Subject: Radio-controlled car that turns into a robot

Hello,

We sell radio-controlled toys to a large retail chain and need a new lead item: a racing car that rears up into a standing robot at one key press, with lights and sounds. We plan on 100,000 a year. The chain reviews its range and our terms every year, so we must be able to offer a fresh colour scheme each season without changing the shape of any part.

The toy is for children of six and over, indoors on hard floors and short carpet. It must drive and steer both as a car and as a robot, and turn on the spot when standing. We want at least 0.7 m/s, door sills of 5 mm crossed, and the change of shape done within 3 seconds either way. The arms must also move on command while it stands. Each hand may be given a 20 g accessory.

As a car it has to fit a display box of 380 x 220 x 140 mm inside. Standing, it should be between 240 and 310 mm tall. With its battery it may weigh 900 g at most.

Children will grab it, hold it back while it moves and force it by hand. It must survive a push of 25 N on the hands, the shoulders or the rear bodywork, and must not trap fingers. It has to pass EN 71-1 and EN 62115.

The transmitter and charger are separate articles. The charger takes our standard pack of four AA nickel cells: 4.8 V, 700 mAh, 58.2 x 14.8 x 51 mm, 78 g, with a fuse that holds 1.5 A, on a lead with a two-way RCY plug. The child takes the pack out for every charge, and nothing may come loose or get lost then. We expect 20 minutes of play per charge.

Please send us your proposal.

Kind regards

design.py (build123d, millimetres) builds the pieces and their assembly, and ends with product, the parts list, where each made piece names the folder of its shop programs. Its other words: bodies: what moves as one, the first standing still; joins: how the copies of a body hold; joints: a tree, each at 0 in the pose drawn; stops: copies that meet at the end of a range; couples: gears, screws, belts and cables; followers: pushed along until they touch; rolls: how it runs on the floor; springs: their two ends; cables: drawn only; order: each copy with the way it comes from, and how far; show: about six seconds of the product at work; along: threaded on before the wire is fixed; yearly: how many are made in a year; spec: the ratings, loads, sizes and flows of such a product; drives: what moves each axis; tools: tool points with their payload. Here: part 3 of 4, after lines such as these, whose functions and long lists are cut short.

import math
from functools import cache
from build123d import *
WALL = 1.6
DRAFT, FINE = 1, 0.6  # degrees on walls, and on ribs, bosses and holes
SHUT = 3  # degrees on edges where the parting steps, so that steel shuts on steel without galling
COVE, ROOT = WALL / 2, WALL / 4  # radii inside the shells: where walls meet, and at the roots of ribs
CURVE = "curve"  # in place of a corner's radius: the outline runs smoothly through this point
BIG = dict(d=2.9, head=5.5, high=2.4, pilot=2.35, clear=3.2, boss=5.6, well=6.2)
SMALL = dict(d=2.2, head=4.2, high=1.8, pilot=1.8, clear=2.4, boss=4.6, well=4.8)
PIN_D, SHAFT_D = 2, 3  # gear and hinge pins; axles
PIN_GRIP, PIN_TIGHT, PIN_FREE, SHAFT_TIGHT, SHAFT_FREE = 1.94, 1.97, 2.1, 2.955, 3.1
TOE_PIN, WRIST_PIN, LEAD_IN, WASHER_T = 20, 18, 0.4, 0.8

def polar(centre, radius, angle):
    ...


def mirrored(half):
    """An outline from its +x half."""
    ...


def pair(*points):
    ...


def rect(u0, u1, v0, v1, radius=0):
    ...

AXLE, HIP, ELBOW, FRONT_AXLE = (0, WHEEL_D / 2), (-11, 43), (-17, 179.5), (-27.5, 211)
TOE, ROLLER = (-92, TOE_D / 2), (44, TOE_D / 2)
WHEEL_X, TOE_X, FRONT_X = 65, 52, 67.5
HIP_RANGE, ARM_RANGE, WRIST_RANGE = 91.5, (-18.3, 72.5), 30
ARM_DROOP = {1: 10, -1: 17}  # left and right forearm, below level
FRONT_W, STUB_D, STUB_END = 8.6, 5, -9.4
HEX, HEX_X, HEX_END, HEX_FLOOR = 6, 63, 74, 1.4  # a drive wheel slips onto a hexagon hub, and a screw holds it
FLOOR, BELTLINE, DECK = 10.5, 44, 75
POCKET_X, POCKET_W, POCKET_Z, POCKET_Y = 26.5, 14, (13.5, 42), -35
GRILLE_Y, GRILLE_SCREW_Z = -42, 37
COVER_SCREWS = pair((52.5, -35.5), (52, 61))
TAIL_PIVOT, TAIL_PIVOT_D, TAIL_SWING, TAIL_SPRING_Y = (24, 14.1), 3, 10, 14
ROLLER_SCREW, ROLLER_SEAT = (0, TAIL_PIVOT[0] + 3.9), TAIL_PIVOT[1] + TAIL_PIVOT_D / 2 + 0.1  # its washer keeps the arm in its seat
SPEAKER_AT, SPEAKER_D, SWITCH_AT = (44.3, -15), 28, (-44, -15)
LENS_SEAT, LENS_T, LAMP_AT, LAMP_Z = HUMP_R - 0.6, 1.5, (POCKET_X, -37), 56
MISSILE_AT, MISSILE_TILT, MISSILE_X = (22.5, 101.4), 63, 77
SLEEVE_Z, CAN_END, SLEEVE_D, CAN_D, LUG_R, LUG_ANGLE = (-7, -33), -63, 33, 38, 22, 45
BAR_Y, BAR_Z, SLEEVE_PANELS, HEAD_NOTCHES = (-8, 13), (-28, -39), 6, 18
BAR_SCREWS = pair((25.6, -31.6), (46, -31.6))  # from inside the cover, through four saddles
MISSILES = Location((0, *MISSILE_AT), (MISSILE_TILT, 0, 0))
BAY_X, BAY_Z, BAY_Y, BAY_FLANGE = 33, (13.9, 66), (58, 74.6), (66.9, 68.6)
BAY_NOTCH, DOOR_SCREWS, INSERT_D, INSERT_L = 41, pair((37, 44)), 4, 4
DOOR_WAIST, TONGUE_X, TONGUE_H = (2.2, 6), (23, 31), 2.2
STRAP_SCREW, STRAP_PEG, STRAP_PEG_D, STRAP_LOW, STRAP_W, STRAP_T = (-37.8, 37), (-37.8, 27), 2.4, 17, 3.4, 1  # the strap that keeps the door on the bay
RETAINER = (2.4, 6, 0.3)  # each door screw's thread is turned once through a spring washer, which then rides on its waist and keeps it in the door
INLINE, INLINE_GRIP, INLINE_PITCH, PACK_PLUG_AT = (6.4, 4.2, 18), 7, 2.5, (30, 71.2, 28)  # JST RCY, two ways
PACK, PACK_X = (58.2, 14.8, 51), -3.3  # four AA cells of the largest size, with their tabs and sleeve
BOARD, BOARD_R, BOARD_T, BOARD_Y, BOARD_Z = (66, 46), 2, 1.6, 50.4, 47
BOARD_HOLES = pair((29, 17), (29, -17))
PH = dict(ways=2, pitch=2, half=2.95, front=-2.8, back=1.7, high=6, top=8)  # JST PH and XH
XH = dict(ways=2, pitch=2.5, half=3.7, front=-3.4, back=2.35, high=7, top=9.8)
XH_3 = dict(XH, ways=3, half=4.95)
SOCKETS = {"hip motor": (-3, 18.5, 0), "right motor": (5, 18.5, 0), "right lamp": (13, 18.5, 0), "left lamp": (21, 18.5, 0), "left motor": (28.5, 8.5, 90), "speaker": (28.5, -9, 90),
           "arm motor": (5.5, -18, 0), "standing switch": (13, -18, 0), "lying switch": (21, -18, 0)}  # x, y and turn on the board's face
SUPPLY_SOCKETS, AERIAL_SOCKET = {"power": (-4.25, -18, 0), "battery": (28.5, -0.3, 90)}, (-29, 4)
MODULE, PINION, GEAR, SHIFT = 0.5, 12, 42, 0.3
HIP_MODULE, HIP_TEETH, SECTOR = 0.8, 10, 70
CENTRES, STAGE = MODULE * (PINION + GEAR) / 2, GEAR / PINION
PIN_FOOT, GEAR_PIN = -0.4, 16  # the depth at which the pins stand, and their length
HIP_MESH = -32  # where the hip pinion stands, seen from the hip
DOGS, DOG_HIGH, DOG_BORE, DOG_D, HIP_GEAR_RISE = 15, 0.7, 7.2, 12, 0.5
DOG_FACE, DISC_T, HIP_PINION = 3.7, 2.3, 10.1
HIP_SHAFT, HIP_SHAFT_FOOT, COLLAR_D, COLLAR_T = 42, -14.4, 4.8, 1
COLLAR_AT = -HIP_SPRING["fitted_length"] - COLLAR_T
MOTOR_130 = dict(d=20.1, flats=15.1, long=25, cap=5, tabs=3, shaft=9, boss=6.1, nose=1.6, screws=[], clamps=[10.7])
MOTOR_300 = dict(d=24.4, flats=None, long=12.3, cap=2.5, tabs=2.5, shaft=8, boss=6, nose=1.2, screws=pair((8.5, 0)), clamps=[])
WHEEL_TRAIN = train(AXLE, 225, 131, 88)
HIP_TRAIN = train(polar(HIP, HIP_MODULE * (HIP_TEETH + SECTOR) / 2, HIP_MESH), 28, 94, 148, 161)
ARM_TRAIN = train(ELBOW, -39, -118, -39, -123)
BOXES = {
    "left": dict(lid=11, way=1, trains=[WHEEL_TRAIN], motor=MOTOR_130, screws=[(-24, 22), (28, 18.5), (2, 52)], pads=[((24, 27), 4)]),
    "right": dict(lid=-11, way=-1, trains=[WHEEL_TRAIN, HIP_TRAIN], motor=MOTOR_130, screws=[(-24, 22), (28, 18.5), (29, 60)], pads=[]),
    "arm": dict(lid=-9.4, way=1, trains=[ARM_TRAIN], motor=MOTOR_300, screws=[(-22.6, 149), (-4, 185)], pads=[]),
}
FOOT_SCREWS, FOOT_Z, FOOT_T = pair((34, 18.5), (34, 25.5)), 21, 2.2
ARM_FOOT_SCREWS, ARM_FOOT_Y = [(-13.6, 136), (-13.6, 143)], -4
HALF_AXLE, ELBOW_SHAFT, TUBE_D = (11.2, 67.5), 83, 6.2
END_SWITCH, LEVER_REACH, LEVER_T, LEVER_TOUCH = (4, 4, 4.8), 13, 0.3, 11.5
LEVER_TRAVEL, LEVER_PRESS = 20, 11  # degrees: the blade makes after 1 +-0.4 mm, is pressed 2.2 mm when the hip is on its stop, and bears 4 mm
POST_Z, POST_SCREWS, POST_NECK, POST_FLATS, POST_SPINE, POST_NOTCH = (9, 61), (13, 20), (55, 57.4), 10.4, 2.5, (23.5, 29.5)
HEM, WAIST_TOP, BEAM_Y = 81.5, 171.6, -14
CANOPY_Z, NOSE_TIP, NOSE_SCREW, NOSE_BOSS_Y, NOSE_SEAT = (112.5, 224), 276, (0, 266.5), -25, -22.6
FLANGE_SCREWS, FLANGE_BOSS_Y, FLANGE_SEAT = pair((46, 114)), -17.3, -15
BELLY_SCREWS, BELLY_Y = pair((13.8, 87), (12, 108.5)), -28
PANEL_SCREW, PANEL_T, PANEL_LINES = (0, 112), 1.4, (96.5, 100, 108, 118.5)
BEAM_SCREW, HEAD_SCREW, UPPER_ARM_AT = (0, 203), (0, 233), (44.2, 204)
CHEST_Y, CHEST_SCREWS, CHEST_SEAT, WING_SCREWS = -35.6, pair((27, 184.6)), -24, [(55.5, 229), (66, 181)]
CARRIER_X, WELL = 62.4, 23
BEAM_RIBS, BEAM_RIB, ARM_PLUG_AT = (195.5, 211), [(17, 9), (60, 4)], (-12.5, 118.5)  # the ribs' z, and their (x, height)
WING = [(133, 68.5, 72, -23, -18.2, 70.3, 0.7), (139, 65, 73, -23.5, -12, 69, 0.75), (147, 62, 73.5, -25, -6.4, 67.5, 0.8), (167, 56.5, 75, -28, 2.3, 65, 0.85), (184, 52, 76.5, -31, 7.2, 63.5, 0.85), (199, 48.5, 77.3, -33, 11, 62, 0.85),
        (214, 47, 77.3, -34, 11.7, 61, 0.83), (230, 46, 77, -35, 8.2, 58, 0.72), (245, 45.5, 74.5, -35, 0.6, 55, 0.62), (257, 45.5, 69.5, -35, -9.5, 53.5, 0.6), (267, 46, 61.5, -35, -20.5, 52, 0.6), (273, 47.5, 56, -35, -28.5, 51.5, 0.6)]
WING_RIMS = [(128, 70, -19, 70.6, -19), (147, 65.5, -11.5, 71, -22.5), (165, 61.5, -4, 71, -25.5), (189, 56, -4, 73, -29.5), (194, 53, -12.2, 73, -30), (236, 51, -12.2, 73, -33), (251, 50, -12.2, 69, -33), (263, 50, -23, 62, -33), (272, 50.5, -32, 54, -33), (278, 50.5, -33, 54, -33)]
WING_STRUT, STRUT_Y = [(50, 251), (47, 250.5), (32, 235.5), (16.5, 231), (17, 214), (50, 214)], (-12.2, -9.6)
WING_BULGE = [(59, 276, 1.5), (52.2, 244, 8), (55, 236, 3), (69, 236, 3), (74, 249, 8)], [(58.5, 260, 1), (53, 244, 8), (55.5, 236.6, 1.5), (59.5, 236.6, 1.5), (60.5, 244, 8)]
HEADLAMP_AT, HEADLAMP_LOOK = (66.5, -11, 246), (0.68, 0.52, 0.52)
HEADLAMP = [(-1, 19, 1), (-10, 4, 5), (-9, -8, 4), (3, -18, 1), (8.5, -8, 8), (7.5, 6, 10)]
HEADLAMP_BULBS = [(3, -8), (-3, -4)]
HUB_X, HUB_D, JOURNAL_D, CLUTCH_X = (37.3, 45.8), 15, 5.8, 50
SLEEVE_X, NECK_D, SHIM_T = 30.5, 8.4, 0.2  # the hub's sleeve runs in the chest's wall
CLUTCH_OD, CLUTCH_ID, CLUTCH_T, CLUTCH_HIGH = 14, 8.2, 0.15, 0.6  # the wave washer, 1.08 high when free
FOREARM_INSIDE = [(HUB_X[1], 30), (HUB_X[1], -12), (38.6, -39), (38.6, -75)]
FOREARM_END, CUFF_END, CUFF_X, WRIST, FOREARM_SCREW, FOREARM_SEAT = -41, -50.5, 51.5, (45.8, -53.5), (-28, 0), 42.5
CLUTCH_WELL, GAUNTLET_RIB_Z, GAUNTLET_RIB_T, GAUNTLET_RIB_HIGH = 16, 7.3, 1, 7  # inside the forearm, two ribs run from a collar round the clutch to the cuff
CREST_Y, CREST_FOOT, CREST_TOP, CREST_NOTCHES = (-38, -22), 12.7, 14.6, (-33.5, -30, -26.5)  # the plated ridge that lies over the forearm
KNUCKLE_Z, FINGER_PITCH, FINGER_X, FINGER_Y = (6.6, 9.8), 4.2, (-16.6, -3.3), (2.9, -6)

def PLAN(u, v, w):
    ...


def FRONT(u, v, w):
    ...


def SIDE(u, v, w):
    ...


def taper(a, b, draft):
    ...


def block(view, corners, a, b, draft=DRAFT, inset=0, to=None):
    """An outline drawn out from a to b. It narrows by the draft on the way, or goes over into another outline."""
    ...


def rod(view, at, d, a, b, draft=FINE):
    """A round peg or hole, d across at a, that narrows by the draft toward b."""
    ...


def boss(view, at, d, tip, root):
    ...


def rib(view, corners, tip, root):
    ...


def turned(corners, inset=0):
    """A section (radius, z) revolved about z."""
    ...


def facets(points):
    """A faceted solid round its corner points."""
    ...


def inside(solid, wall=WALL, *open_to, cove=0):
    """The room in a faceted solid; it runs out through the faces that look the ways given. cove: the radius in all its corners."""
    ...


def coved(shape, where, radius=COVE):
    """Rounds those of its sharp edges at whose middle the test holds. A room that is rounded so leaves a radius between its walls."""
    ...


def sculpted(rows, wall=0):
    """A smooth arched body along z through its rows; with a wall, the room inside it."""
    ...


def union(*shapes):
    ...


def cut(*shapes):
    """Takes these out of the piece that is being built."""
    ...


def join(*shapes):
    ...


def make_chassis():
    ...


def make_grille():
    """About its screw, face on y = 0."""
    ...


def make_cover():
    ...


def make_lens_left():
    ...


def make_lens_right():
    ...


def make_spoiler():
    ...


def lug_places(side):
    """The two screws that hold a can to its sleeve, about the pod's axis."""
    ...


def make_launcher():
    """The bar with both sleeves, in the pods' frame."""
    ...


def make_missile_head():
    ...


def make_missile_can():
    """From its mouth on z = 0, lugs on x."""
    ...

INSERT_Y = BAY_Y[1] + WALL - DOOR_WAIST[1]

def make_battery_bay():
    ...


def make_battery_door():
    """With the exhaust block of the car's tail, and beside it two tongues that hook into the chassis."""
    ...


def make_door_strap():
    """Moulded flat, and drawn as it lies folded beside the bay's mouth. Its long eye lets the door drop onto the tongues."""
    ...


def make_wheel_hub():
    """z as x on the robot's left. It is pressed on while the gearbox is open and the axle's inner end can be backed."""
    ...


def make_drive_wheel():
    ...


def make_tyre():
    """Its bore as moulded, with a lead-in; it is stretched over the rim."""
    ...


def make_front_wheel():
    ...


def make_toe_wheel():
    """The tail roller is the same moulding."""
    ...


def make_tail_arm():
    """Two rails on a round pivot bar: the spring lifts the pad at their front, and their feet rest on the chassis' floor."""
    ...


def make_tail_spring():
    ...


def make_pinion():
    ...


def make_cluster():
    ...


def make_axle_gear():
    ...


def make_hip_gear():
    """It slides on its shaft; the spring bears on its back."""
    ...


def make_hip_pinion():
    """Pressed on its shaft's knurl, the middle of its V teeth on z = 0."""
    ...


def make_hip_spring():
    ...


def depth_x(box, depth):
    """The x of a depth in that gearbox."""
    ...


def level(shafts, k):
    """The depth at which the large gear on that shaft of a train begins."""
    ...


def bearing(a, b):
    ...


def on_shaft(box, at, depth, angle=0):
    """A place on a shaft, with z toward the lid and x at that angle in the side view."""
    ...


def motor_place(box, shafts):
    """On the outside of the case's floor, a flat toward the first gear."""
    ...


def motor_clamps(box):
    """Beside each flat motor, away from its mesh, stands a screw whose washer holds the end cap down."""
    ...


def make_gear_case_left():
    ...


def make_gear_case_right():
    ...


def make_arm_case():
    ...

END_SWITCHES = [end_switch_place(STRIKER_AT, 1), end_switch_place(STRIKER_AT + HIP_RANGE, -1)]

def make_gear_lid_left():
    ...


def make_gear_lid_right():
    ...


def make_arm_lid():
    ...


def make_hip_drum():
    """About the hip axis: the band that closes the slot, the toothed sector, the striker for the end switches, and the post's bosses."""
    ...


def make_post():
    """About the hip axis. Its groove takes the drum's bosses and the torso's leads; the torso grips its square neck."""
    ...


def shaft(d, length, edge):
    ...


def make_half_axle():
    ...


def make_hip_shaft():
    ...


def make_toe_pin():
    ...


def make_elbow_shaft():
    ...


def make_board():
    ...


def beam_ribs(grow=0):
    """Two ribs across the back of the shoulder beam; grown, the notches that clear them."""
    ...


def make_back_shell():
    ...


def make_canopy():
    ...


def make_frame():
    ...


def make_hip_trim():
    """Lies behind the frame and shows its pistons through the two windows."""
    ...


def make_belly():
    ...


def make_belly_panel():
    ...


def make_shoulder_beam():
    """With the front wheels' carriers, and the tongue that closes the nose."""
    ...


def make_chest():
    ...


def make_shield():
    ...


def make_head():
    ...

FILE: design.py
def make_upper_arm():
    """About its screw; either side's."""
    shoulder = facets(pair((7.3, 0, -5.5), (7.3, 0, 10.3), (7, -10.5, 10), (6.9, -14.5, 5.6), (6.9, -14.9, -0.5), (7, -12, -5), (5.7, -15.5, 5), (5.7, -15.8, 0)))
    biceps = facets(pair((6.4, 0, -11.8), (6.4, 0, -2), (6, -10, -11.4), (5, -12, -10), (5.6, -12, -2.5)))
    with BuildPart() as arm:
        join(shoulder, biceps, block(FRONT, rect(-3, 3, -9.4, -8.2), -11, -12.8, 8), block(FRONT, rect(-3, 3, -7.4, -6.2), -11, -12.8, 8))
        cut(union(inside(shoulder, 1.4, (0, 1, 0)), inside(biceps, 1.4, (0, 1, 0)), block(FRONT, rect(-4.6, 4.6, -6, -1), 1, -10.9)).cut(boss(FRONT, (0, 0), 5.2, 0, -15)))
        cut(rod(FRONT, (0, 0), BIG["pilot"], 0, -12.6))
    return arm.part


def wing_opening(shift=0):
    """All that lies in front of the wing's two rims."""
    section = lambda z, x0, y0, x1, y1: Wire.make_polygon([(-20, y0 + shift, z), (x0, y0 + shift, z), (x1, y1 + shift, z), (120, y1 + shift, z), (120, -70, z), (-20, -70, z)])
    return Solid.make_loft([section(*row) for row in [(100, *WING_RIMS[0][1:]), *WING_RIMS, (300, *WING_RIMS[-1][1:])]], ruled=True)


def wing_arch():
    y, z = FRONT_AXLE
    r, flare = WELL + 0.6, 1.6 + taper(y - 2, -45, SHUT)
    return block(SIDE, [(-45, z - r - flare), (y - 2, z - r - 1.6), *[(*polar(FRONT_AXLE, r, a), CURVE) for a in (-60, -30, 0, 30, 60)], (y - 2, z + r + 1.6), (-45, z + r + flare)], 63, 110, 0)


def make_wing_left():
    back = BEAM_Y + WALL
    with BuildPart() as wing:
        join(sculpted(WING), block(FRONT, WING_STRUT, *STRUT_Y))
        join(facets([(66, -33, 255.5), (72.5, -33, 255), (76.8, -33, 250), (78, -33, 237), (70, -33, 236.6), (66, -27, 254.5), (71.5, -27, 254), (75.6, -27, 249.5), (77, -27, 237.4), (70, -27, 237)]))  # the splitter's lip
        bulge = block(FRONT, WING_BULGE[0], 5, -26, to=WING_BULGE[1]).cut(sculpted(WING[1:-1], WALL + 1.2))  # behind the headlamp
        cut(sculpted(WING[1:-1], WALL).cut(bulge, *[boss(FRONT, at, BIG["boss"], back, 15) for at in WING_SCREWS]))
        join(*[block(FRONT, rect(46.5, 51.6, z - 0.65, z + 0.65), STRUT_Y[0] + 0.3, 15, -FINE) & sculpted(WING[1:-1], WALL / 2) for z in (244, 248)])
        cut(wing_opening(), wing_arch(), *beam_ribs(0.2))
        cut(block(FRONT, [(44, 244), (36.2, 236.5), (44, 236.5)], STRUT_Y[0], STRUT_Y[1] - WALL), block(FRONT, rect(24, 42, 219, 228.5, 1.5), *STRUT_Y[::-1]))
        cut(*[rod(FRONT, at, BIG["pilot"], back - 1, 1.5) for at in WING_SCREWS])
    return wing.part


def make_wing_right():
    return mirror(make_wing_left(), Plane.YZ)


HEADLAMP_PLACE, OTHER_HEADLAMP_PLACE = [Plane(at, z_dir=look, x_dir=Vector(0, 0, 1).cross(Vector(look))).location for at, look in zip(pair(HEADLAMP_AT), pair(HEADLAMP_LOOK))]


def wing_under_headlamp(rise):
    return Pos(0, 0, rise) * sculpted(WING).moved(HEADLAMP_PLACE.inverse())


def make_headlamp_left():
    """z looks out of the wing: a bezel round a sunk reflector, with a crease to its tip and two domes. The wing is closed behind it, and it is not lit."""
    field = wing_under_headlamp(1.4)
    with BuildPart() as lamp:
        join(block(PLAN, HEADLAMP, -14, 8, 0) & wing_under_headlamp(2.2))
        crease = block(PLAN, [(-0.9, 1), (0.5, 1), (-0.6, 17), (-1.6, 17)], -14, 8, FINE)
        cut(block(PLAN, HEADLAMP, -14, 8, -FINE, 1.4).cut(crease).cut(field))
        for at in HEADLAMP_BULBS:
            crown = max(point.Z for point, _ in field.find_intersection_points(Axis((*at, 0), (0, 0, 1))))
            join(Pos(*at, crown) * turned([(0, -2), (3.1, -2), (3, 0.6), (2.2, 1.7, CURVE), (0.6, 2.4), (0, 2.4)]))
        cut(wing_under_headlamp(0.1))
    return lamp.part


def make_headlamp_right():
    return mirror(make_headlamp_left(), Plane.YZ)


# ---- Forearms: about the elbow, level, the fist toward -y
def make_elbow_hub():
    """z is the elbow axis, as x on the robot's left."""
    inner, outer = HUB_X
    r = HUB_D / 2
    with BuildPart() as hub:
        join(turned([(0, SLEEVE_X), (JOURNAL_D / 2 - 0.15, SLEEVE_X), (JOURNAL_D / 2 - 0.05, inner), (NECK_D / 2 - 0.1, inner + 0.8), (NECK_D / 2, outer - 2, 0.5), (r - 1.7, outer - 2), (r - 1.6, inner), (r, inner, 0.5), (r, inner + 3), (r - 0.1, outer, 0.8), (JOURNAL_D / 2, outer), (JOURNAL_D / 2, CLUTCH_X + CLUTCH_HIGH), (0, CLUTCH_X + CLUTCH_HIGH)]))
        cut(rod(PLAN, (0, 0), SHAFT_D + 0.1, SLEEVE_X, SLEEVE_X + 4.5), rod(PLAN, (0, 0), SHAFT_TIGHT, SLEEVE_X, ELBOW_SHAFT / 2 + 0.1, 0), rod(PLAN, (0, 0), BIG["pilot"], CLUTCH_X + CLUTCH_HIGH, ELBOW_SHAFT / 2))
    return hub.part


def forearm_inside(shift=0):
    """All that lies inboard of the forearm's inner face."""
    return block(PLAN, [*[(x + shift, y) for x, y in FOREARM_INSIDE], (10, FOREARM_INSIDE[-1][1]), (10, FOREARM_INSIDE[0][1])], -40, 40, 0)


def above_and_below(*points):
    return [(x, y, s * z) for x, y, z in points for s in (1, -1)]


def forearm_hull():
    end = FOREARM_END
    return facets(above_and_below((38, 11.4, 5), (38, 5, 11.6), (38, -28, 12.6), (38, end - 0.3, 10.6), (55.5, 11, 4.8), (55.5, 4.8, 11.2), (55, -27, 12.2), (52, end, 10.2), (59.5, 6, 4), (59.5, 2, 8), (59.5, -23, 8.6), (54.5, end + 0.4, 7.5)))


def forearm_notch():
    """Behind the cuff: the gauntlet's ribs pass the front wall here, and keep the shell from turning on its screw."""
    foot, half = FOREARM_INSIDE[-1][0] + WALL, GAUNTLET_RIB_Z + 0.8
    return block(SIDE, rect(FOREARM_END - 3, FOREARM_END + 3.5, -half, half), foot - 1, foot + GAUNTLET_RIB_HIGH + 0.3, SHUT)


def make_forearm():
    hull = forearm_hull()
    skin = hull.cut(inside(hull, 0.5))
    with BuildPart() as forearm:
        join(hull)
        cut(inside(hull, WALL, (-1, 0, 0), cove=COVE).cut(boss(SIDE, FOREARM_SCREW, SMALL["boss"], FOREARM_SEAT + WALL, 60)), forearm_inside(WALL), forearm_notch())
        cut(*[block(SIDE, rect(y - 0.7, y + 0.7, -5.5, 5.5), 59.5, 59, 20) for y in (-17, -13, -9, -5)], skin & block(SIDE, rect(-39, -28, -5.4, 5.4), 62, 50, 2))
        cut(rod(SIDE, FOREARM_SCREW, SMALL["pilot"], 42, 53))
    return forearm.part


def wrist_hole(low, high, d):
    return rod(PLAN, WRIST, d, low, high, 0)

def gauntlet_ribs():
    """They carry a sideways push on the fist to the clutch."""
    top, r = HUB_X[1] + WALL + GAUNTLET_RIB_HIGH, CLUTCH_WELL / 2 + GAUNTLET_RIB_T
    plan = [(-1, r - 0.1), (FOREARM_END - 1, GAUNTLET_RIB_Z), (FOREARM_END - 1, GAUNTLET_RIB_Z - GAUNTLET_RIB_T), (-1, r - 0.1 - GAUNTLET_RIB_T)]
    ribs = [rib(SIDE, [(y, s * z) for y, z in plan], top, FOREARM_INSIDE[-1][0]) for s in (1, -1)]
    frame = coved(union(rod(SIDE, (0, 0), 2 * r, top, FOREARM_INSIDE[-1][0], -DRAFT), *ribs), lambda p: -r < p.Y < -3 and FOREARM_INSIDE[-1][0] + 1 < p.X < top - 1, 0.6)
    frame &= forearm_inside(WALL + GAUNTLET_RIB_HIGH)
    return frame.cut(forearm_inside(0.5), coved(rod(SIDE, (0, 0), CLUTCH_WELL, top, CLUTCH_X - SHIM_T, DRAFT), lambda p: p.X < CLUTCH_X, ROOT))


def make_gauntlet_left():
    """The plated inner side of the forearm, with the clutch's face, the cuff, the wrist's knuckles and the thumb."""
    x, y = FOREARM_INSIDE[-1][0], WRIST[1]
    side = [(p[0], s * p[1], 1) for s, run in ((1, 1), (-1, -1)) for p in [(11.3, 4.9), (4.9, 11.5), (-28, 12.5), (FOREARM_END - 0.6, 10.3)][::run]]
    cuff = rect(CUFF_END, FOREARM_END - 0.4, -10.3, 10.3, 1)
    with BuildPart() as gauntlet:
        join(block(SIDE, side, x, 50, FINE, -0.1) & forearm_inside(WALL).cut(forearm_inside()), block(SIDE, cuff, x, CUFF_X, FINE))
        join(gauntlet_ribs())
        fillet(gauntlet.edges(Select.NEW), ROOT)
        join(rod(SIDE, (0, 0), CLUTCH_ID - 0.3, CLUTCH_X - SHIM_T, CLUTCH_X + 0.3))
        join(rod(SIDE, FOREARM_SCREW, 7.4, FOREARM_SEAT - 0.5, FOREARM_SEAT + WALL, 0).cut(forearm_inside(0.5)))
        cut(block(SIDE, cuff, x, CUFF_X - WALL, FINE, WALL), rod(SIDE, FOREARM_SCREW, SMALL["well"], FOREARM_SEAT, x, 0))
        knuckle = [(x, CUFF_END + 1), (x, CUFF_END), (WRIST[0] - 2.9, CUFF_END - 0.05), (WRIST[0] - 2.9, y - 2.9, 2.85), (WRIST[0] + 2.9, y - 2.9, 2.85), (WRIST[0] + 2.9, CUFF_END + 1)]
        low, high = KNUCKLE_Z
        drafted = [(x - 1, low + 0.1), (WRIST[0], low), (CUFF_X, low + 0.07), (CUFF_X, high - 0.07), (WRIST[0], high), (x - 1, high - 0.1)]
        join(*[block(PLAN, knuckle, -12, 12, 0) & block(FRONT, [(u, s * z) for u, z in drafted], y - 5, CUFF_END + 2, 0) for s in (1, -1)])
        join(block(SIDE, [(-41.8, 9.5), (-47, 15.5, 2), (-56, 15.5, 1), (-56, 12.8, 1), (-48.5, 12.8, 1), (-46.5, 9.5)], x, x + 3, 0))
        notches = [(v + step, rise) for v in CREST_NOTCHES for step, rise in ((-0.9, CREST_TOP), (-0.5, CREST_TOP - 0.6), (0.5, CREST_TOP - 0.6), (0.9, CREST_TOP))]
        crest = [(CREST_Y[0], CREST_FOOT), (CREST_Y[0] + 1.5, CREST_TOP), *notches, (CREST_Y[1] - 1.5, CREST_TOP), (CREST_Y[1], CREST_FOOT)]
        join(block(SIDE, crest, x, 47, FINE).cut(forearm_inside()), block(SIDE, rect(CREST_Y[0] + 0.6, CREST_Y[1] - 0.6, 10, CREST_FOOT + 0.5), x, 47, FINE) & forearm_inside(WALL).cut(forearm_inside()))
        groove = rod(SIDE, (0, 0), 11.6, HUB_X[1], HUB_X[1] + 2, 2).cut(rod(SIDE, (0, 0), 8.8, HUB_X[1], HUB_X[1] + 2, -2))  # cores the boss
        cut(groove, rod(SIDE, (0, 0), JOURNAL_D + 0.15, HUB_X[1], CLUTCH_X + 1, -FINE))
        cut(rod(SIDE, FOREARM_SCREW, SMALL["clear"], x, 50, 0), wrist_hole(-12, 0, PIN_TIGHT), wrist_hole(0, 12, PIN_D + 0.02))
    return gauntlet.part


def make_gauntlet_right():
    return mirror(make_gauntlet_left(), Plane.YZ)


FIST_HEEL = polar((0, 0), 3.9, math.degrees(math.asin((CUFF_END - WRIST[1]) / 3.9)) - WRIST_RANGE)  # meets the cuff when the hand is open


def fist_hole():
    """The spring pin presses into its lower end, so that the hand stays where it is set."""
    step = 2.8 - KNUCKLE_Z[0]
    return rod(PLAN, (0, 0), PIN_GRIP, -KNUCKLE_Z[0], step, 0).fuse(rod(PLAN, (0, 0), PIN_D + 0.03, step, 40, -FINE))


def make_fist():
    """About the wrist pin, closed; either side's."""
    (x0, x1), (back, front) = FINGER_X, FINGER_Y
    half = KNUCKLE_Z[0] - 0.15
    with BuildPart() as fist:
        for k in range(4):
            z = (k - 1.5) * FINGER_PITCH
            finger = block(FRONT, rect(x0, x1, z - 2.4, z + 2.4, 2), back, front, DRAFT)
            join(finger.fillet(1.5, finger.faces().sort_by(Axis.Y)[0].edges()))
        join(rod(PLAN, (0, 0), 5.6, -half, half, 0), block(PLAN, [(x1 + 0.2, back), (x1 - 1.6, back), (x1 - 1.6, -2.6), (0, -2.6), (0, 1.2), (x1 + 1, 1.2)], -half, half, 0))
        join(block(PLAN, [(0, 0), (0.6, -2.6), FIST_HEEL], -half, half, 0))
        cut(block(FRONT, rect(x0 + 2.2, x1 - 2.2, -6.9, 6.9, 1), back, front + 2.4), fist_hole())
    return fist.part


# ---- Bought parts
def tapping_screw(size, length):
    """Pan head on z = 0, point toward -z."""
    r, head, high = size["d"] / 2, size["head"] / 2, size["high"]
    with BuildPart() as screw:
        join(turned([(0, -length), (0.2 * r, -length), (r, 1.6 * r - length), (r, 0), (head, 0), (head, 0.55 * high), (0.66 * head, high), (0, high)]))
        cut(*[Rot(0, 0, a) * block(PLAN, rect(-0.55 * head, 0.55 * head, -0.13 * head, 0.13 * head), high, 0.4 * high, 8) for a in (0, 90)])
    return screw.part


def machine_screw(d, length, head, waist=None):
    """ISO 7045: pan head on z = 0, shank toward -z. A captive one (DIN 7964) has a waist (diameter, length) under its head."""
    r, high = d / 2, 0.8 * d
    neck = [(r, -waist[1]), (waist[0] / 2, -waist[1]), (waist[0] / 2, 0)] if waist else [(r, 0)]
    with BuildPart() as screw:
        join(turned([(0, -length), (0.76 * r, -length), (r, 0.24 * r - length), *neck, (head / 2, 0), (head / 2, 0.45 * high), (0.3 * head, high), (0, high)]))
        cut(*[Rot(0, 0, a) * block(PLAN, rect(-0.25 * head, 0.25 * head, -0.06 * head, 0.06 * head), high, 0.45 * high, 8) for a in (0, 90)])
    return screw.part


def make_insert():
    with BuildPart() as insert:
        Cylinder(INSERT_D / 2, INSERT_L, align=(Align.CENTER, Align.CENTER, Align.MAX))
        Hole(1.5)
    return insert.part


def washer(bore, outside, thick):
    with BuildPart() as ring:
        with BuildSketch():
            Circle(outside / 2)
            Circle(bore / 2, mode=Mode.SUBTRACT)
        extrude(amount=thick)
    return ring.part


def make_spring_pin():
    with BuildPart() as pin:
        Cylinder(PIN_D / 2, WRIST_PIN)
        chamfer(pin.edges().filter_by(GeomType.CIRCLE), 0.3, 0.1)
        Hole(PIN_D / 2 - 0.2)
        with Locations((0, -PIN_D / 2)):
            Box(0.24, PIN_D, WRIST_PIN, mode=Mode.SUBTRACT)
    return pin.part


def make_wave_washer():
    turns, wave = [math.radians(10 * k) for k in range(36)], (CLUTCH_HIGH - CLUTCH_T) / 2
    rims = [Edge.make_spline([(d / 2 * math.cos(a), d / 2 * math.sin(a), wave + wave * math.cos(3 * a)) for a in turns], periodic=True) for d in (CLUTCH_ID, CLUTCH_OD)]
    with BuildPart() as ring:
        extrude(Face.make_surface_from_curves(*rims), amount=CLUTCH_T, dir=(0, 0, 1))
    return ring.part


def motor_can(motor):
    """Front face on z = 0, shaft toward +z, flats facing y."""
    with BuildPart() as can:
        for less, deep in ((0, motor["long"] - motor["cap"]), (1, motor["long"])):
            with BuildSketch():
                Circle((motor["d"] - less) / 2)
                Rectangle(motor["d"] + 1, (motor["flats"] or motor["d"] + 2) - less, mode=Mode.INTERSECT)
            extrude(amount=-deep)
        join(rod(PLAN, (0, 0), motor["boss"], -motor["long"] - motor["tabs"] / 2, motor["nose"], 0))
        with Locations(*pair((motor["d"] * 0.33, 0, -motor["long"] - motor["tabs"] / 2))):
            Box(0.4, 2, motor["tabs"])
        cut(rod(PLAN, (0, 0), PIN_D + 0.04, -motor["nose"] - 1, motor["nose"], 0), *[rod(PLAN, at, 2, 0, -3, 0) for at in motor["screws"]])
    return can.part


def motor_shaft(motor):
    with BuildPart() as spindle:
        join(rod(PLAN, (0, 0), PIN_D, -motor["nose"] - 0.9, motor["shaft"], 0))
        chamfer(spindle.edges().group_by(Axis.Z)[-1], 0.2)
    return spindle.part


def make_battery():
    """Four AA cells side by side in a shrink sleeve, standing on z = 0."""
    with BuildPart() as pack:
        with BuildSketch():
            SlotOverall(PACK[0], PACK[1])
        extrude(amount=PACK[2])
        fillet(pack.edges().group_by(Axis.Z)[0] + pack.edges().group_by(Axis.Z)[-1], 1)
    return pack.part


def make_speaker():
    """Rim on z = 0, magnet toward -z."""
    with BuildPart() as speaker:
        join(turned([(0, -1.2), (2, -1.2), (4.9, -1.9), (9.2, -0.5), (12, -0.5), (12, 0), (SPEAKER_D / 2, 0), (SPEAKER_D / 2, -1.1), (11.7, -1.1), (11.4, -3.1), (6.75, -3.1), (6.75, -5, 0.5), (0, -5)]))
        with Locations((0, -8.9, -3.4)):
            Box(5, 3.6, 0.6)
    return speaker.part


SWITCH, SWITCH_TRAVEL = (12.7, 6.9, 8), 4


def make_switch_body():
    with BuildPart() as body:
        with Locations((0, 0, SWITCH[2] / 2)):
            Box(*SWITCH)
        with Locations((0, 0, SWITCH[2])):
            Box(4.2 + SWITCH_TRAVEL, 3.2, 2, mode=Mode.SUBTRACT)
        with Locations(*[(x, 0, -1.2) for x in (-4.7, 0, 4.7)]):
            Box(1.2, 0.4, 4)
    return body.part


def make_switch_lever():
    with BuildPart() as lever:
        with Locations((-SWITCH_TRAVEL / 2, 0, SWITCH[2] - 0.95)):
            Box(4, 3, 4.95, align=(Align.CENTER, Align.CENTER, Align.MIN))
    return lever.part


def make_end_switch():
    """A leaf switch's block and tags, about the root of its blades."""
    long = END_SWITCH[0]
    with BuildPart() as case:
        with Locations((-long / 2, 0)):
            Box(*END_SWITCH)
            Hole(0.8)
        with Locations(*[(-long - 1, y) for y in (-1, 1)]):
            Box(2.4, LEVER_T, 2)
        cut(rod(PLAN, (0, 0), 1.3, -1.6, 1.6, 0))
    return case.part


def make_end_switch_lever():
    """At rest. The long blade and the short one behind it bend as one"""
    with BuildPart() as lever:
        Cylinder(0.6, 3)
        for y, reach in ((0, LEVER_REACH), (0.45, LEVER_REACH - 4)):
            with Locations((reach / 2, y)):
                Box(reach, LEVER_T, 3)
    return lever.part


def jst_socket(size):
    """Upright, about the middle of its pins."""
    half, front, back, high = (size[key] for key in ("half", "front", "back", "high"))
    with BuildPart() as socket:
        join(block(PLAN, rect(-half, half, front, back), 0, high, 0))
        cut(block(PLAN, rect(-half, half, front, back), 1.2, high, 0, 0.5), block(PLAN, rect(-0.5, 0.5, back - 0.7, back + 0.3), 2, high, 0))
    return socket.part


def jst_plug(size):
    """With its key."""
    half, front, back, head = size["half"], size["front"], size["back"], size["high"] + 0.2
    with BuildPart() as plug:
        join(block(PLAN, rect(-half, half, front, back), 1.2, head, 0, 0.48), block(PLAN, rect(0.05 - half, half - 0.05, front, back), head, size["top"], 0), block(PLAN, rect(-0.4, 0.4, back - 0.7, back), 2.2, head, 0))
    return plug.part


def inline_nose(inset):
    """Two cut corners key it."""
    wide, thick, long = INLINE
    return block(PLAN, mirrored([(wide / 2 - 1.2, -thick / 2), (wide / 2, 1.2 - thick / 2), (wide / 2, thick / 2)]), long - 8, long, 0, inset)


def make_inline_socket():
    """Its lead leaves at z = 0."""
    wide, thick, long = INLINE
    with BuildPart() as socket:
        join(block(PLAN, rect(-wide / 2, wide / 2, -thick / 2, thick / 2), 0, long, 0))
        cut(inline_nose(0.6))
    return socket.part


def make_inline_plug():
    wide, thick, long = INLINE
    with BuildPart() as plug:
        join(inline_nose(0.58), block(PLAN, rect(-wide / 2, wide / 2, -thick / 2, thick / 2, 0.6), long, long + INLINE_GRIP, 0))
    return plug.part


def make_lamp():
    with BuildPart() as lamp:
        join(turned([(0, 0), (1.9, 0), (1.9, 1), (1.5, 1), (1.5, 5.16, 1.45), (0, 5.16)]))
        with Locations((0, 0, -2)):
            Box(3, 0.5, 4)
    return lamp.part


# ---- Where everything stands
def facing(view, at, w, way):
    """A place whose z looks along the view's axis, or against it."""
    return Plane(view(*at, w), z_dir=view(0, 0, way)).location


def meshing(shafts, first):
    """The angle at which each gear of a train stands, so that its teeth lie in the gaps of the one before."""
    angles = [first]
    for a, b in zip(shafts, shafts[1:]):
        angles.append(bearing(a, b) + 180 + 180 / PINION - (angles[-1] - bearing(a, b)) * STAGE)
    return angles


SIDES = {"left": 1, "right": -1}
HIP_PINION_ANGLE = HIP_MESH + 180 + 180 / HIP_TEETH + HIP_MESH * SECTOR / HIP_TEETH
DRIVES = {"left wheel": (BOXES["left"], WHEEL_TRAIN, 0), "right wheel": (BOXES["right"], WHEEL_TRAIN, 0), "hip": (BOXES["right"], HIP_TRAIN, HIP_PINION_ANGLE), "arms": (BOXES["arm"], ARM_TRAIN, 0)}
GEARS = {name: [on_shaft(box, at, level(shafts, min(k, len(shafts) - 2)), angle) for k, (at, angle) in enumerate(zip(shafts, meshing(shafts, first)))] for name, (box, shafts, first) in DRIVES.items()}
GEARS["hip"][0] *= Pos(0, 0, HIP_GEAR_RISE)
CLAMPS = [facing(SIDE, at, depth_x(box, -WALL - box["motor"]["long"]), box["way"]) for box in BOXES.values() for at in motor_clamps(box)]
MOTORS = [motor_place(box, shafts) for box, shafts, _ in DRIVES.values()]
GEAR_PINS = [on_shaft(box, at, PIN_FOOT) for box, shafts, _ in DRIVES.values() for at in shafts[1:-1]]
AT_HIP = Pos(0, *HIP)
FOREARMS = {s: Pos(0, *ELBOW) * Rot(ARM_DROOP[s], 0, 0) for s in (1, -1)}
EITHER_ARM = {1: FOREARMS[1], -1: FOREARMS[-1] * Rot(0, 180, 0)}
HUBS = [Plane((0, *ELBOW), z_dir=(s, 0, 0)).location for s in (1, -1)]
PODS = {s: MISSILES * Pos(s * MISSILE_X, 0, 0) for s in (1, -1)}
AT_SWITCH = Location((*SWITCH_AT, FLOOR + WALL + SWITCH[2]), (180, 0, 0))
AT_BOARD = Location((0, BOARD_Y, BOARD_Z), (90, 0, 0))
AT_SOCKETS, AT_SUPPLY = ({name: AT_BOARD * Pos(x, y, BOARD_T) * Rot(0, 0, turn) for name, (x, y, turn) in sockets.items()} for sockets in (SOCKETS, SUPPLY_SOCKETS))
AT_INLINE = [Location(PACK_PLUG_AT, (0, 0, 90)), Plane((ARM_PLUG_AT[0], HIP[0] - WALL - INLINE[1] / 2, ARM_PLUG_AT[1]), x_dir=(0, 0, 1), z_dir=(1, 0, 0)).location]
AT_SPEAKER = Location((*SPEAKER_AT, FLOOR + WALL + 1), (180, 0, 0))

if __name__ == "__main__":
    insert, motor_screw, door_screw, belly_screw = make_insert(), machine_screw(2, 4, 4), machine_screw(3, DOOR_WAIST[1] + INSERT_L, 5.6, DOOR_WAIST), tapping_screw(BIG, 13)
    socket, plug, inline_socket, inline_plug = jst_socket(PH), jst_plug(PH), make_inline_socket(), make_inline_plug()
    grille, missile_head, missile_can, drive_wheel, tyre, toe_wheel = make_grille(), make_missile_head(), make_missile_can(), make_drive_wheel(), make_tyre(), make_toe_wheel()
    pinion, cluster, axle_gear, half_axle, wheel_hub, front_wheel = make_pinion(), make_cluster(), make_axle_gear(), make_half_axle(), make_wheel_hub(), make_front_wheel()
    upper_arm, elbow_hub, forearm, fist = make_upper_arm(), make_elbow_hub(), make_forearm(), make_fist()
    motor, spindle, end_switch, lever, lamp = motor_can(MOTOR_130), motor_shaft(MOTOR_130), make_end_switch(), make_end_switch_lever(), make_lamp()
    big_short, big_long, small_short, small_long = tapping_screw(BIG, 6.5), tapping_screw(BIG, 9.5), tapping_screw(SMALL, 6.5), tapping_screw(SMALL, 9.5)
    gear_pin, wrist_pin, toe_pin = shaft(PIN_D, GEAR_PIN, 0.2), make_spring_pin(), make_toe_pin()
    wide_washer, clutch_washer, shim, retainer, wave_washer = washer(3.2, 9, WASHER_T), washer(3.2, 15, 1), washer(8, CLUTCH_OD, SHIM_T), washer(*RETAINER), make_wave_washer()
    assembly = Compound(children=[
        Pos() * make_chassis(),  # Chassis-1
        *[Pos(s * POCKET_X, GRILLE_Y, GRILLE_SCREW_Z) * grille for s in (1, -1)],  # Grille
        *[facing(FRONT, at, GRILLE_Y, -1) * big_long for at in pair((POCKET_X, GRILLE_SCREW_Z))],  # Grille screw
        Pos() * make_cover(),  # Body cover-1
        *[facing(PLAN, at, BELTLINE - 2, -1) * big_long for at in COVER_SCREWS],  # Cover screw
        Pos() * make_lens_left(),  # Lens left-1
        Pos() * make_lens_right(),  # Lens right-1
        *[Pos(*at, LAMP_Z) * lamp for at in pair(LAMP_AT)],  # Lamp
        Pos() * make_spoiler(),  # Spoiler-1
        MISSILES * make_launcher(),  # Launcher-1
        *[MISSILES * facing(FRONT, at, BAR_Y[0] - WALL, -1) * big_long for at in BAR_SCREWS],  # Launcher screw
        *[PODS[s] * missile_head for s in (1, -1)],  # Missile head
        *[PODS[s] * Pos(0, 0, SLEEVE_Z[1]) * Rot(0, 0, -s * LUG_ANGLE) * missile_can for s in (1, -1)],  # Missile can
        *[PODS[s] * Pos(*at, SLEEVE_Z[1] + 2) * small_long for s in (1, -1) for at in lug_places(s)],  # Can screw
        Pos() * make_battery_bay(),  # Battery bay-1
        Pos(PACK_X, BAY_Y[0] + PACK[1] / 2, BAY_Z[0] + 0.3) * make_battery(),  # Battery-1
        Pos() * make_battery_door(),  # Battery door-1
        *[facing(FRONT, at, INSERT_Y, 1) * insert for at in DOOR_SCREWS],  # Door insert
        *[facing(FRONT, at, BAY_Y[1] + WALL, 1) * door_screw for at in DOOR_SCREWS],  # Door screw
        *[facing(FRONT, at, BAY_Y[1] - 0.05, -1) * retainer for at in DOOR_SCREWS],  # Door retainer
        Pos() * make_door_strap(),  # Door strap-1
        facing(FRONT, STRAP_SCREW, BAY_FLANGE[1] + STRAP_T, 1) * small_short,  # Strap screw-1
        AT_BOARD * make_board(),  # Board-1
        *[place * socket for place in AT_SOCKETS.values()],  # Socket
        *[place * plug for place in AT_SOCKETS.values()],  # Plug
        AT_SUPPLY["battery"] * jst_socket(XH),  # Supply socket-1
        AT_SUPPLY["battery"] * jst_plug(XH),  # Supply plug-1
        AT_SUPPLY["power"] * jst_socket(XH_3),  # Switch socket-1
        AT_SUPPLY["power"] * jst_plug(XH_3),  # Switch plug-1
        *[place * inline_socket for place in AT_INLINE],  # Inline socket
        *[place * inline_plug for place in AT_INLINE],  # Inline plug
        *[facing(FRONT, (x, BOARD_Z + z), BOARD_Y - BOARD_T, -1) * small_short for x, z in BOARD_HOLES],  # Board screw
        AT_SPEAKER * make_speaker(),  # Speaker-1
        AT_SWITCH * make_switch_body(),  # Power switch-1
        AT_SWITCH * make_switch_lever(),  # Power switch lever-1
        *[facing(SIDE, AXLE, s * WHEEL_X, s) * drive_wheel for s in (1, -1)],  # Drive wheel
        *[facing(SIDE, AXLE, s * WHEEL_X, s) * tyre for s in (1, -1)],  # Tyre
        *[facing(SIDE, AXLE, s * HALF_AXLE[0], s) * half_axle for s in (1, -1)],  # Half axle
        *[facing(SIDE, AXLE, 0, s) * wheel_hub for s in (1, -1)],  # Wheel hub
        *[facing(SIDE, AXLE, s * (HEX_END + HEX_FLOOR), s) * small_short for s in (1, -1)],  # Hub screw
        *[facing(SIDE, TOE, s * TOE_X, s) * toe_wheel for s in (1, -1)],  # Toe wheel
        *[facing(SIDE, TOE, s * (TOE_X - 9), s) * toe_pin for s in (1, -1)],  # Toe pin
        facing(SIDE, ROLLER, 0, 1) * toe_wheel,  # Tail roller-1
        facing(SIDE, ROLLER, -TOE_PIN / 2, 1) * toe_pin,  # Tail axle-1
        Pos() * make_tail_arm(),  # Tail arm-1
        Pos(0, TAIL_SPRING_Y, FLOOR + WALL) * make_tail_spring(),  # Tail spring-1
        Pos(*ROLLER_SCREW, ROLLER_SEAT) * wide_washer,  # Roller washer-1
        Pos(*ROLLER_SCREW, ROLLER_SEAT + WASHER_T) * big_short,  # Roller screw-1
        Pos() * make_gear_case_left(),  # Gear case left-1
        Pos() * make_gear_case_right(),  # Gear case right-1
        Pos() * make_gear_lid_left(),  # Gear lid left-1
        Pos() * make_gear_lid_right(),  # Gear lid right-1
        Pos() * make_arm_case(),  # Arm gear case-1
        Pos() * make_arm_lid(),  # Arm gear lid-1
        *[facing(SIDE, at, box["lid"], -box["way"]) * small_long for box in BOXES.values() for at in box["screws"]],  # Gearbox screw
        *[facing(PLAN, at, FOOT_Z + FOOT_T + 0.03, 1) * big_long for at in FOOT_SCREWS],  # Foot screw
        *[place * motor for place in MOTORS[:3]],  # Motor
        *[place * spindle for place in MOTORS[:3]],  # Motor shaft
        *[place * wide_washer for place in CLAMPS],  # Motor washer
        *[place * Pos(0, 0, WASHER_T) * big_short for place in CLAMPS],  # Motor clamp screw
        MOTORS[3] * motor_can(MOTOR_300),  # Arm motor-1
        MOTORS[3] * motor_shaft(MOTOR_300),  # Arm motor shaft-1
        *[MOTORS[3] * Pos(*at, WALL) * motor_screw for at in MOTOR_300["screws"]],  # Motor screw
        *[places[-1] * pinion for places in GEARS.values()],  # Pinion
        *[place * cluster for places in GEARS.values() for place in places[1:-1]],  # Cluster gear
        *[place * gear_pin for place in GEAR_PINS],  # Gear pin
        *[GEARS[name][0] * axle_gear for name in ("left wheel", "right wheel", "arms")],  # Axle gear
        GEARS["hip"][0] * make_hip_gear(),  # Hip gear-1
        GEARS["hip"][0] * Pos(0, 0, DOG_FACE) * make_hip_pinion(),  # Hip pinion-1
        GEARS["hip"][0] * Pos(0, 0, COLLAR_AT + COLLAR_T) * make_hip_spring(),  # Hip spring-1
        GEARS["hip"][0] * Pos(0, 0, HIP_SHAFT_FOOT) * make_hip_shaft(),  # Hip shaft-1
        *[place * end_switch for place in END_SWITCHES],  # End switch
        *[place * Rot(0, 0, press) * lever for place, press in zip(END_SWITCHES, (LEVER_PRESS, 0))],  # End switch lever
        AT_HIP * make_hip_drum(),  # Hip drum-1
        AT_HIP * make_post(),  # Post-1
        *[AT_HIP * facing(SIDE, (0, z), POST_SPINE + WALL, 1) * small_long for z in POST_SCREWS],  # Post screw
        Pos() * make_back_shell(),  # Back shell-1
        Pos() * make_canopy(),  # Canopy-1
        Pos() * make_frame(),  # Frame-1
        Pos() * make_hip_trim(),  # Hip trim-1
        *[facing(FRONT, at, FLANGE_SEAT, -1) * big_long for at in FLANGE_SCREWS],  # Flange screw
        Pos() * make_belly(),  # Belly-1
        *[facing(FRONT, at, HIP[0] - WALL - 1.8, -1) * belly_screw for at in BELLY_SCREWS],  # Belly screw
        Pos() * make_belly_panel(),  # Belly panel-1
        facing(FRONT, PANEL_SCREW, BELLY_Y - PANEL_T, -1) * small_short,  # Panel screw-1
        *[facing(FRONT, at, ARM_FOOT_Y - FOOT_T - 0.03, -1) * big_long for at in ARM_FOOT_SCREWS],  # Arm gearbox screw
        facing(SIDE, ELBOW, -ELBOW_SHAFT / 2, 1) * make_elbow_shaft(),  # Elbow shaft-1
        Pos() * make_shoulder_beam(),  # Shoulder beam-1
        *[facing(FRONT, at, y, -1) * big_long for at, y in ((BEAM_SCREW, BEAM_Y), (NOSE_SCREW, NOSE_SEAT))],  # Beam screw
        Pos() * make_chest(),  # Chest-1
        *[facing(FRONT, at, CHEST_SEAT, -1) * big_long for at in CHEST_SCREWS],  # Chest screw
        Pos() * make_shield(),  # Shield-1
        Pos() * make_head(),  # Head-1
        *[Pos(x, BEAM_Y, z) * upper_arm for x, z in pair(UPPER_ARM_AT)],  # Upper arm
        *[facing(FRONT, at, BEAM_Y + WALL, 1) * big_long for at in [HEAD_SCREW, *pair(UPPER_ARM_AT)]],  # Back screw
        Pos() * make_wing_left(),  # Wing left-1
        Pos() * make_wing_right(),  # Wing right-1
        *[facing(FRONT, at, BEAM_Y, -1) * big_long for at in pair(*WING_SCREWS)],  # Wing screw
        HEADLAMP_PLACE * make_headlamp_left(),  # Headlamp left-1
        OTHER_HEADLAMP_PLACE * make_headlamp_right(),  # Headlamp right-1
        *[facing(SIDE, FRONT_AXLE, s * FRONT_X, s) * front_wheel for s in (1, -1)],  # Front wheel
        *[facing(SIDE, FRONT_AXLE, s * (FRONT_X + STUB_END), -s) * wide_washer for s in (1, -1)],  # Wheel washer
        *[facing(SIDE, FRONT_AXLE, s * (FRONT_X + STUB_END - WASHER_T), -s) * big_long for s in (1, -1)],  # Wheel screw
        *[place * elbow_hub for place in HUBS],  # Elbow hub
        *[place * Pos(0, 0, CLUTCH_X - SHIM_T) * shim for place in HUBS],  # Clutch shim
        *[place * Pos(0, 0, CLUTCH_X) * wave_washer for place in HUBS],  # Clutch spring
        *[place * Pos(0, 0, CLUTCH_X + CLUTCH_HIGH) * clutch_washer for place in HUBS],  # Clutch washer
        *[place * Pos(0, 0, CLUTCH_X + CLUTCH_HIGH + 1) * big_long for place in HUBS],  # Clutch screw
        FOREARMS[1] * make_gauntlet_left(),  # Gauntlet left-1
        FOREARMS[-1] * make_gauntlet_right(),  # Gauntlet right-1
        *[place * forearm for place in EITHER_ARM.values()],  # Forearm
        *[place * facing(SIDE, FOREARM_SCREW, FOREARM_SEAT, -1) * small_long for place in EITHER_ARM.values()],  # Forearm screw
        *[place * Pos(*WRIST) * fist for place in EITHER_ARM.values()],  # Fist
        *[place * Pos(*WRIST) * wrist_pin for place in EITHER_ARM.values()],  # Wrist pin
    ])


# ---- The product
def copies(name, *numbers):
    return [f"{name}-{n}" for n in numbers]


def made(name, finish, material="ABS"):
    return {name: {"folder": name.lower().replace(" ", "_"), "material": material, "finish": finish}}


def bought(what, *names, **more):
    return {name: {"bought": what, **more} for name in names}


BLUE, BLACK, SILVER, GOLD, WHITE = "#1f3fc4 plastic", "#222226 plastic", "#c9cbd2 plastic", "#c9a878 plastic", "#f0eee6 plastic"
ACETAL = "acetal (POM)"
PIECES = {}
for finish, material, names in [
    (BLUE, "ABS", ["Body cover", "Canopy", "Hip trim", "Wing left", "Wing right", "Upper arm", "Forearm", "Fist"]),
    (BLACK, "ABS", ["Chassis", "Grille", "Spoiler", "Launcher", "Battery bay", "Battery door", "Toe wheel", "Tail arm", "Back shell", "Belly", "Shoulder beam", "Shield", "Head", "Front wheel"]),
    (BLACK, "PA6", ["Gear case left", "Gear case right", "Gear lid left", "Gear lid right", "Arm gear case", "Arm gear lid"]),
    (SILVER, "ABS", ["Frame", "Belly panel", "Chest"]),
    (GOLD, "ABS", ["Missile head", "Missile can"]),
    ("chrome", "ABS", ["Gauntlet left", "Gauntlet right"]),
    ("#c01018 plastic", "PC", ["Lens left", "Lens right"]),
    ("#eef0f0 plastic", "PC", ["Headlamp left", "Headlamp right"]),
    ("#e4e4f0 plastic", "ABS", ["Drive wheel"]),
    ("#d8d8e6 plastic", "TPE", ["Tyre"]),
    (BLACK, "TPE", ["Door strap"]),
    (WHITE, ACETAL, ["Pinion", "Cluster gear", "Axle gear", "Hip gear", "Wheel hub"]),
    (WHITE, "PA6", ["Hip pinion"]),
    (BLACK, ACETAL, ["Hip drum"]),
    ("#9a9aa0 plastic", ACETAL, ["Post", "Elbow hub"]),
    ("zinc steel", "bolt steel 23MnB4", ["Half axle", "Elbow shaft", "Hip shaft"]),
    ("zinc steel", "cold-heading steel C10C", ["Toe pin"]),
    ("bright steel", "spring steel", ["Hip spring", "Tail spring"]),
    ("green", "FR4", ["Board"]),
]:
    for name in names:
        PIECES |= made(name, finish, material)
PIECES |= {"Tail roller": dict(PIECES["Toe wheel"]), "Tail axle": dict(PIECES["Toe pin"])}
MOTOR_130_NAME, MOTOR_300_NAME = "small brushed DC motor 130, 6 V, 12500 rpm", "small brushed DC motor 300, 6 V, 5000 rpm"
SWITCH_NAME, END_SWITCH_NAME = "slide switch SPDT, 12.7 x 6.9, 4 mm travel, lever 4, 3 A", "leaf limit switch, normally open, 13 mm blade, makes after 1 mm, 4 mm travel, 0.5 A"
PIECES |= {
    **bought("TAPPING 2.9x6.5", "Roller screw", "Motor clamp screw"), **bought("TAPPING 2.9x13", "Belly screw"),
    **bought("TAPPING 2.9x9.5", "Grille screw", "Cover screw", "Foot screw", "Flange screw", "Chest screw", "Clutch screw", "Arm gearbox screw", "Beam screw", "Back screw", "Wing screw", "Wheel screw", "Launcher screw"),
    **bought("TAPPING 2.2x6.5", "Board screw", "Panel screw", "Hub screw", "Strap screw"), **bought("TAPPING 2.2x9.5", "Can screw", "Gearbox screw", "Post screw", "Forearm screw"),
    **bought("INSERT M3x4", "Door insert"),  # the door is opened for every charge
    **bought("captive pan head screw DIN 7964, M3 x 10, thread 4 long", "Door screw", material="steel", finish="zinc steel", grams=0.72,
             threads=[{"male": True, "d": 3, "pitch": 0.5, "from": [0, 0, -DOOR_WAIST[1]], "to": [0, 0, -DOOR_WAIST[1] - INSERT_L]}]),
    **bought("retaining washer for M3 captive screws, 2.4 x 6 x 0.3, spring steel", "Door retainer", material="spring steel", finish="bright steel", grams=0.055, flexible=True),
    **bought(f"ISO2338 2x{GEAR_PIN}", "Gear pin"), **bought("shim ring 8 x 14 x 0.2, steel, DIN 988", "Clutch shim", material="steel", finish="steel", grams=0.163),
    **bought(f"slotted spring pin ISO 13337 2 x {WRIST_PIN}, light duty, 1.5 kN", "Wrist pin", material="spring steel", finish="oiled spring steel", grams=0.15, flexible=True),
    **bought("large or penny washer ISO7093 M3, 9 x 0.8, zinc steel", "Wheel washer", "Motor washer", "Roller washer", material="steel", finish="zinc steel", grams=0.35),
    **bought("fender washer 3.2 x 15 x 1, zinc steel", "Clutch washer", material="steel", finish="zinc steel", grams=1.3),
    **bought("connector socket JST B2B-PH-K, 2 ways, 2 A", "Socket", material="pa66", finish="white plastic", grams=0.1),
    **bought("connector plug JST PHR-2 with crimped contacts, 2 A", "Plug", material="pa66", finish="white plastic", grams=0.1),
    **bought("connector socket JST B2B-XH-A, 2 ways, 3 A", "Supply socket", material="pa66", finish="white plastic", grams=0.2),
    **bought("connector plug JST XHP-2 with crimped contacts, 3 A", "Supply plug", material="pa66", finish="white plastic", grams=0.25),
    **bought("connector socket JST B3B-XH-A, 3 ways, 3 A", "Switch socket", material="pa66", finish="white plastic", grams=0.27),

    **bought("connector plug JST XHP-3 with crimped contacts, 3 A", "Switch plug", material="pa66", finish="white plastic", grams=0.33),
    **bought("in-line connector socket JST RCY SYR-02T with crimped contacts, 3 A", "Inline socket", material="pa66", finish="red plastic", grams=0.45),
    **bought("in-line connector plug JST RCY SYP-02T with crimped contacts, 3 A", "Inline plug", material="pa66", finish="red plastic", grams=0.35),
    **bought("wave spring washer 8 x 14 x 0.15, for 8 mm shaft, 25 N", "Clutch spring", material="spring steel", finish="bright steel", grams=0.119, flexible=True), **bought("LED 3", "Lamp"),
    **bought(MOTOR_130_NAME, "Motor", material="steel", finish="zinc steel", grams=16.6), **bought(MOTOR_130_NAME, "Motor shaft", material="steel", finish="steel", grams=0.27),
    **bought(MOTOR_300_NAME, "Arm motor", material="steel", finish="zinc steel", grams=21.6, threads=[{"male": False, "d": 2, "pitch": 0.4, "from": [*at, 0], "to": [*at, -3]} for at in MOTOR_300["screws"]]),
    **bought("ISO7045 M2x4", "Motor screw"), **bought(MOTOR_300_NAME, "Arm motor shaft", material="steel", finish="steel", grams=0.24),
    **bought("battery pack 4 x AA NiMH, 4.8 V 700 mAh, with resettable fuse (holds 1.5 A, trips at 3 A), lead and RCY plug", "Battery", material="steel", finish="#2e8b4a plastic", grams=78),
    **bought("toy loudspeaker with a 28 mm mylar cone, 8 ohm, 0.5 W", "Speaker", material="zinc steel", finish="zinc steel", grams=5.5),
    **bought(SWITCH_NAME, "Power switch", material="zinc steel", finish="zinc steel", grams=1.54), **bought(SWITCH_NAME, "Power switch lever", material="pom", finish="black plastic", grams=0.3),
    **bought(END_SWITCH_NAME, "End switch", material="pbt", finish="black plastic", grams=0.12), **bought(END_SWITCH_NAME, "End switch lever", material="phosphor bronze", finish="phosphor bronze", grams=0.18),
}


def hinge(name, on, at, axis=(1, 0, 0), **more):
    return {"name": name, "type": "hinge", "on": on, "moves": name, "at": list(at), "axis": list(axis), **more}


def put(names, way=None, travel=30, **more):
    names = [names] if isinstance(names, str) else names
    return {"put": names, "from": list(way), "travel": travel, **more} if way else {"put": names, **more}


def group(name, steps, way, travel):
    return [{"group": name, "steps": steps}, put("@" + name, way, travel)]


def along(place, way=(0, 0, 1)):
    """A direction of that place, in the robot's frame."""
    return [round(v, 4) for v in (place * Pos(*way)).position - place.position]


def spot(place, *at):
    return [round(v, 2) for v in (place * Pos(*at)).position]


BODIES = {
    "base": ["Chassis-1"],
    "hip": ["Hip drum-1", "Post-1", *copies("Post screw", 1, 2), "Back shell-1", "Canopy-1", "Frame-1", "Hip trim-1", *copies("Flange screw", 1, 2), "Belly-1", *copies("Belly screw", 1, 2, 3, 4),
            "Belly panel-1", "Panel screw-1", "Arm gear case-1", "Arm gear lid-1", *copies("Gearbox screw", 7, 8), *copies("Arm gearbox screw", 1, 2), "Arm motor-1", *copies("Motor screw", 1, 2), *copies("Gear pin", 8, 9, 10),
            "Shoulder beam-1", *copies("Beam screw", 1, 2), "Chest-1", *copies("Chest screw", 1, 2), "Shield-1", "Head-1", *copies("Upper arm", 1, 2), *copies("Back screw", 1, 2, 3),
            "Wing left-1", "Wing right-1", *copies("Wing screw", 1, 2, 3, 4), "Headlamp left-1", "Headlamp right-1", "Inline socket-2", "Inline plug-2"],
    "arms": ["Elbow shaft-1", "Axle gear-3", *[f"{name}-{n}" for name in ("Elbow hub", "Clutch shim", "Clutch spring", "Clutch washer", "Clutch screw") for n in (1, 2)]],
    "hip pinion": ["Hip gear-1", "Hip pinion-1", "Hip spring-1", "Hip shaft-1"],  # they turn as one until the clutch clicks over
    "tail arm": ["Tail arm-1", "Tail axle-1"], "tail roller": ["Tail roller-1"], "power": ["Power switch lever-1"],
}
ARMS_EVEN = {"right elbow": ARM_DROOP[1] - ARM_DROOP[-1]}
JOINTS = [
    hinge("hip", "base", (0, *HIP), range=[0, HIP_RANGE], after={**ARMS_EVEN, "arms": ARM_RANGE[1]}), hinge("arms", "hip", (0, *ELBOW), range=list(ARM_RANGE), after=ARMS_EVEN),
    hinge("hip pinion", "base", (0, *HIP_TRAIN[0])), hinge("tail arm", "base", (0, *TAIL_PIVOT), range=[0, TAIL_SWING]), hinge("tail roller", "tail arm", (0, *ROLLER)),
    {"name": "power", "type": "slide", "on": "base", "moves": "power", "at": spot(AT_SWITCH, 0, 0, SWITCH[2]), "axis": [1, 0, 0], "range": [0, SWITCH_TRAVEL], "holds_by": ["Power switch-1", "Power switch lever-1"]},
]
COUPLES = [{"follows": "hip pinion", "drive": "hip", "ratio": -SECTOR / HIP_TEETH, "between": ["Hip pinion-1", "Hip drum-1"]}]
STOPS = [{"joint": "hip", "at": at, "between": ["Post-1", shell]} for at, shell in ((0, "Body cover-1"), (HIP_RANGE, "Chassis-1"))]
STOPS += [{"joint": "tail arm", "at": at, "between": ["Tail arm-1", other]} for at, other in ((0, "Chassis-1"), (TAIL_SWING, "Battery bay-1"))]
FOLLOWERS = []
for n, (name, s) in enumerate(SIDES.items(), 1):
    slip = [round(end + ARM_DROOP[1] - ARM_DROOP[s], 1) for end in ARM_RANGE]
    gauntlet, axis = f"Gauntlet {name}-1", along(EITHER_ARM[s])
    BODIES |= {f"{name} wheel": [f"{piece}-{n}" for piece in ("Drive wheel", "Tyre", "Half axle", "Axle gear", "Wheel hub", "Hub screw")], f"{name} toe": [f"Toe wheel-{n}"],
               f"{name} front wheel": [f"{piece}-{n}" for piece in ("Front wheel", "Wheel washer", "Wheel screw")],
               f"{name} elbow": [gauntlet, f"Forearm-{n}", f"Forearm screw-{n}", f"Wrist pin-{n}"], f"{name} wrist": [f"Fist-{n}"]}
    JOINTS += [hinge(f"{name} wheel", "base", (s * WHEEL_X, *AXLE)), hinge(f"{name} toe", "base", (s * TOE_X, *TOE)), hinge(f"{name} front wheel", "hip", (s * FRONT_X, *FRONT_AXLE)),
               hinge(f"{name} elbow", "arms", (s * CLUTCH_X, *ELBOW), range=slip, holds_by=[f"Elbow hub-{n}", gauntlet]),
               hinge(f"{name} wrist", f"{name} elbow", spot(EITHER_ARM[s], *WRIST, 0), axis, range=[0, WRIST_RANGE], holds_by=[f"Wrist pin-{n}", f"Fist-{n}"])]
    STOPS += [{"joint": f"{name} elbow", "at": end, "between": [gauntlet, other]} for end, other in zip(slip, (f"Upper arm-{n}", "Frame-1"))]
    STOPS += [{"joint": f"{name} wrist", "at": WRIST_RANGE, "between": [f"Fist-{n}", gauntlet]}]
for n, (name, place, press) in enumerate(zip(("standing switch", "lying switch"), END_SWITCHES, (LEVER_PRESS, 0)), 1):
    BODIES[name] = [f"End switch lever-{n}"]
    JOINTS += [hinge(name, "base", spot(place, 0, 0, 0), along(place), range=[-press, LEVER_TRAVEL - press])]
    FOLLOWERS += [{"joint": name, "between": [f"End switch lever-{n}", "Hip drum-1"], "toward": -1}]
ROTORS = ["Motor shaft-1", "Motor shaft-2", "Motor shaft-3", "Arm motor shaft-1"]
CLUSTERS, count = {}, 0
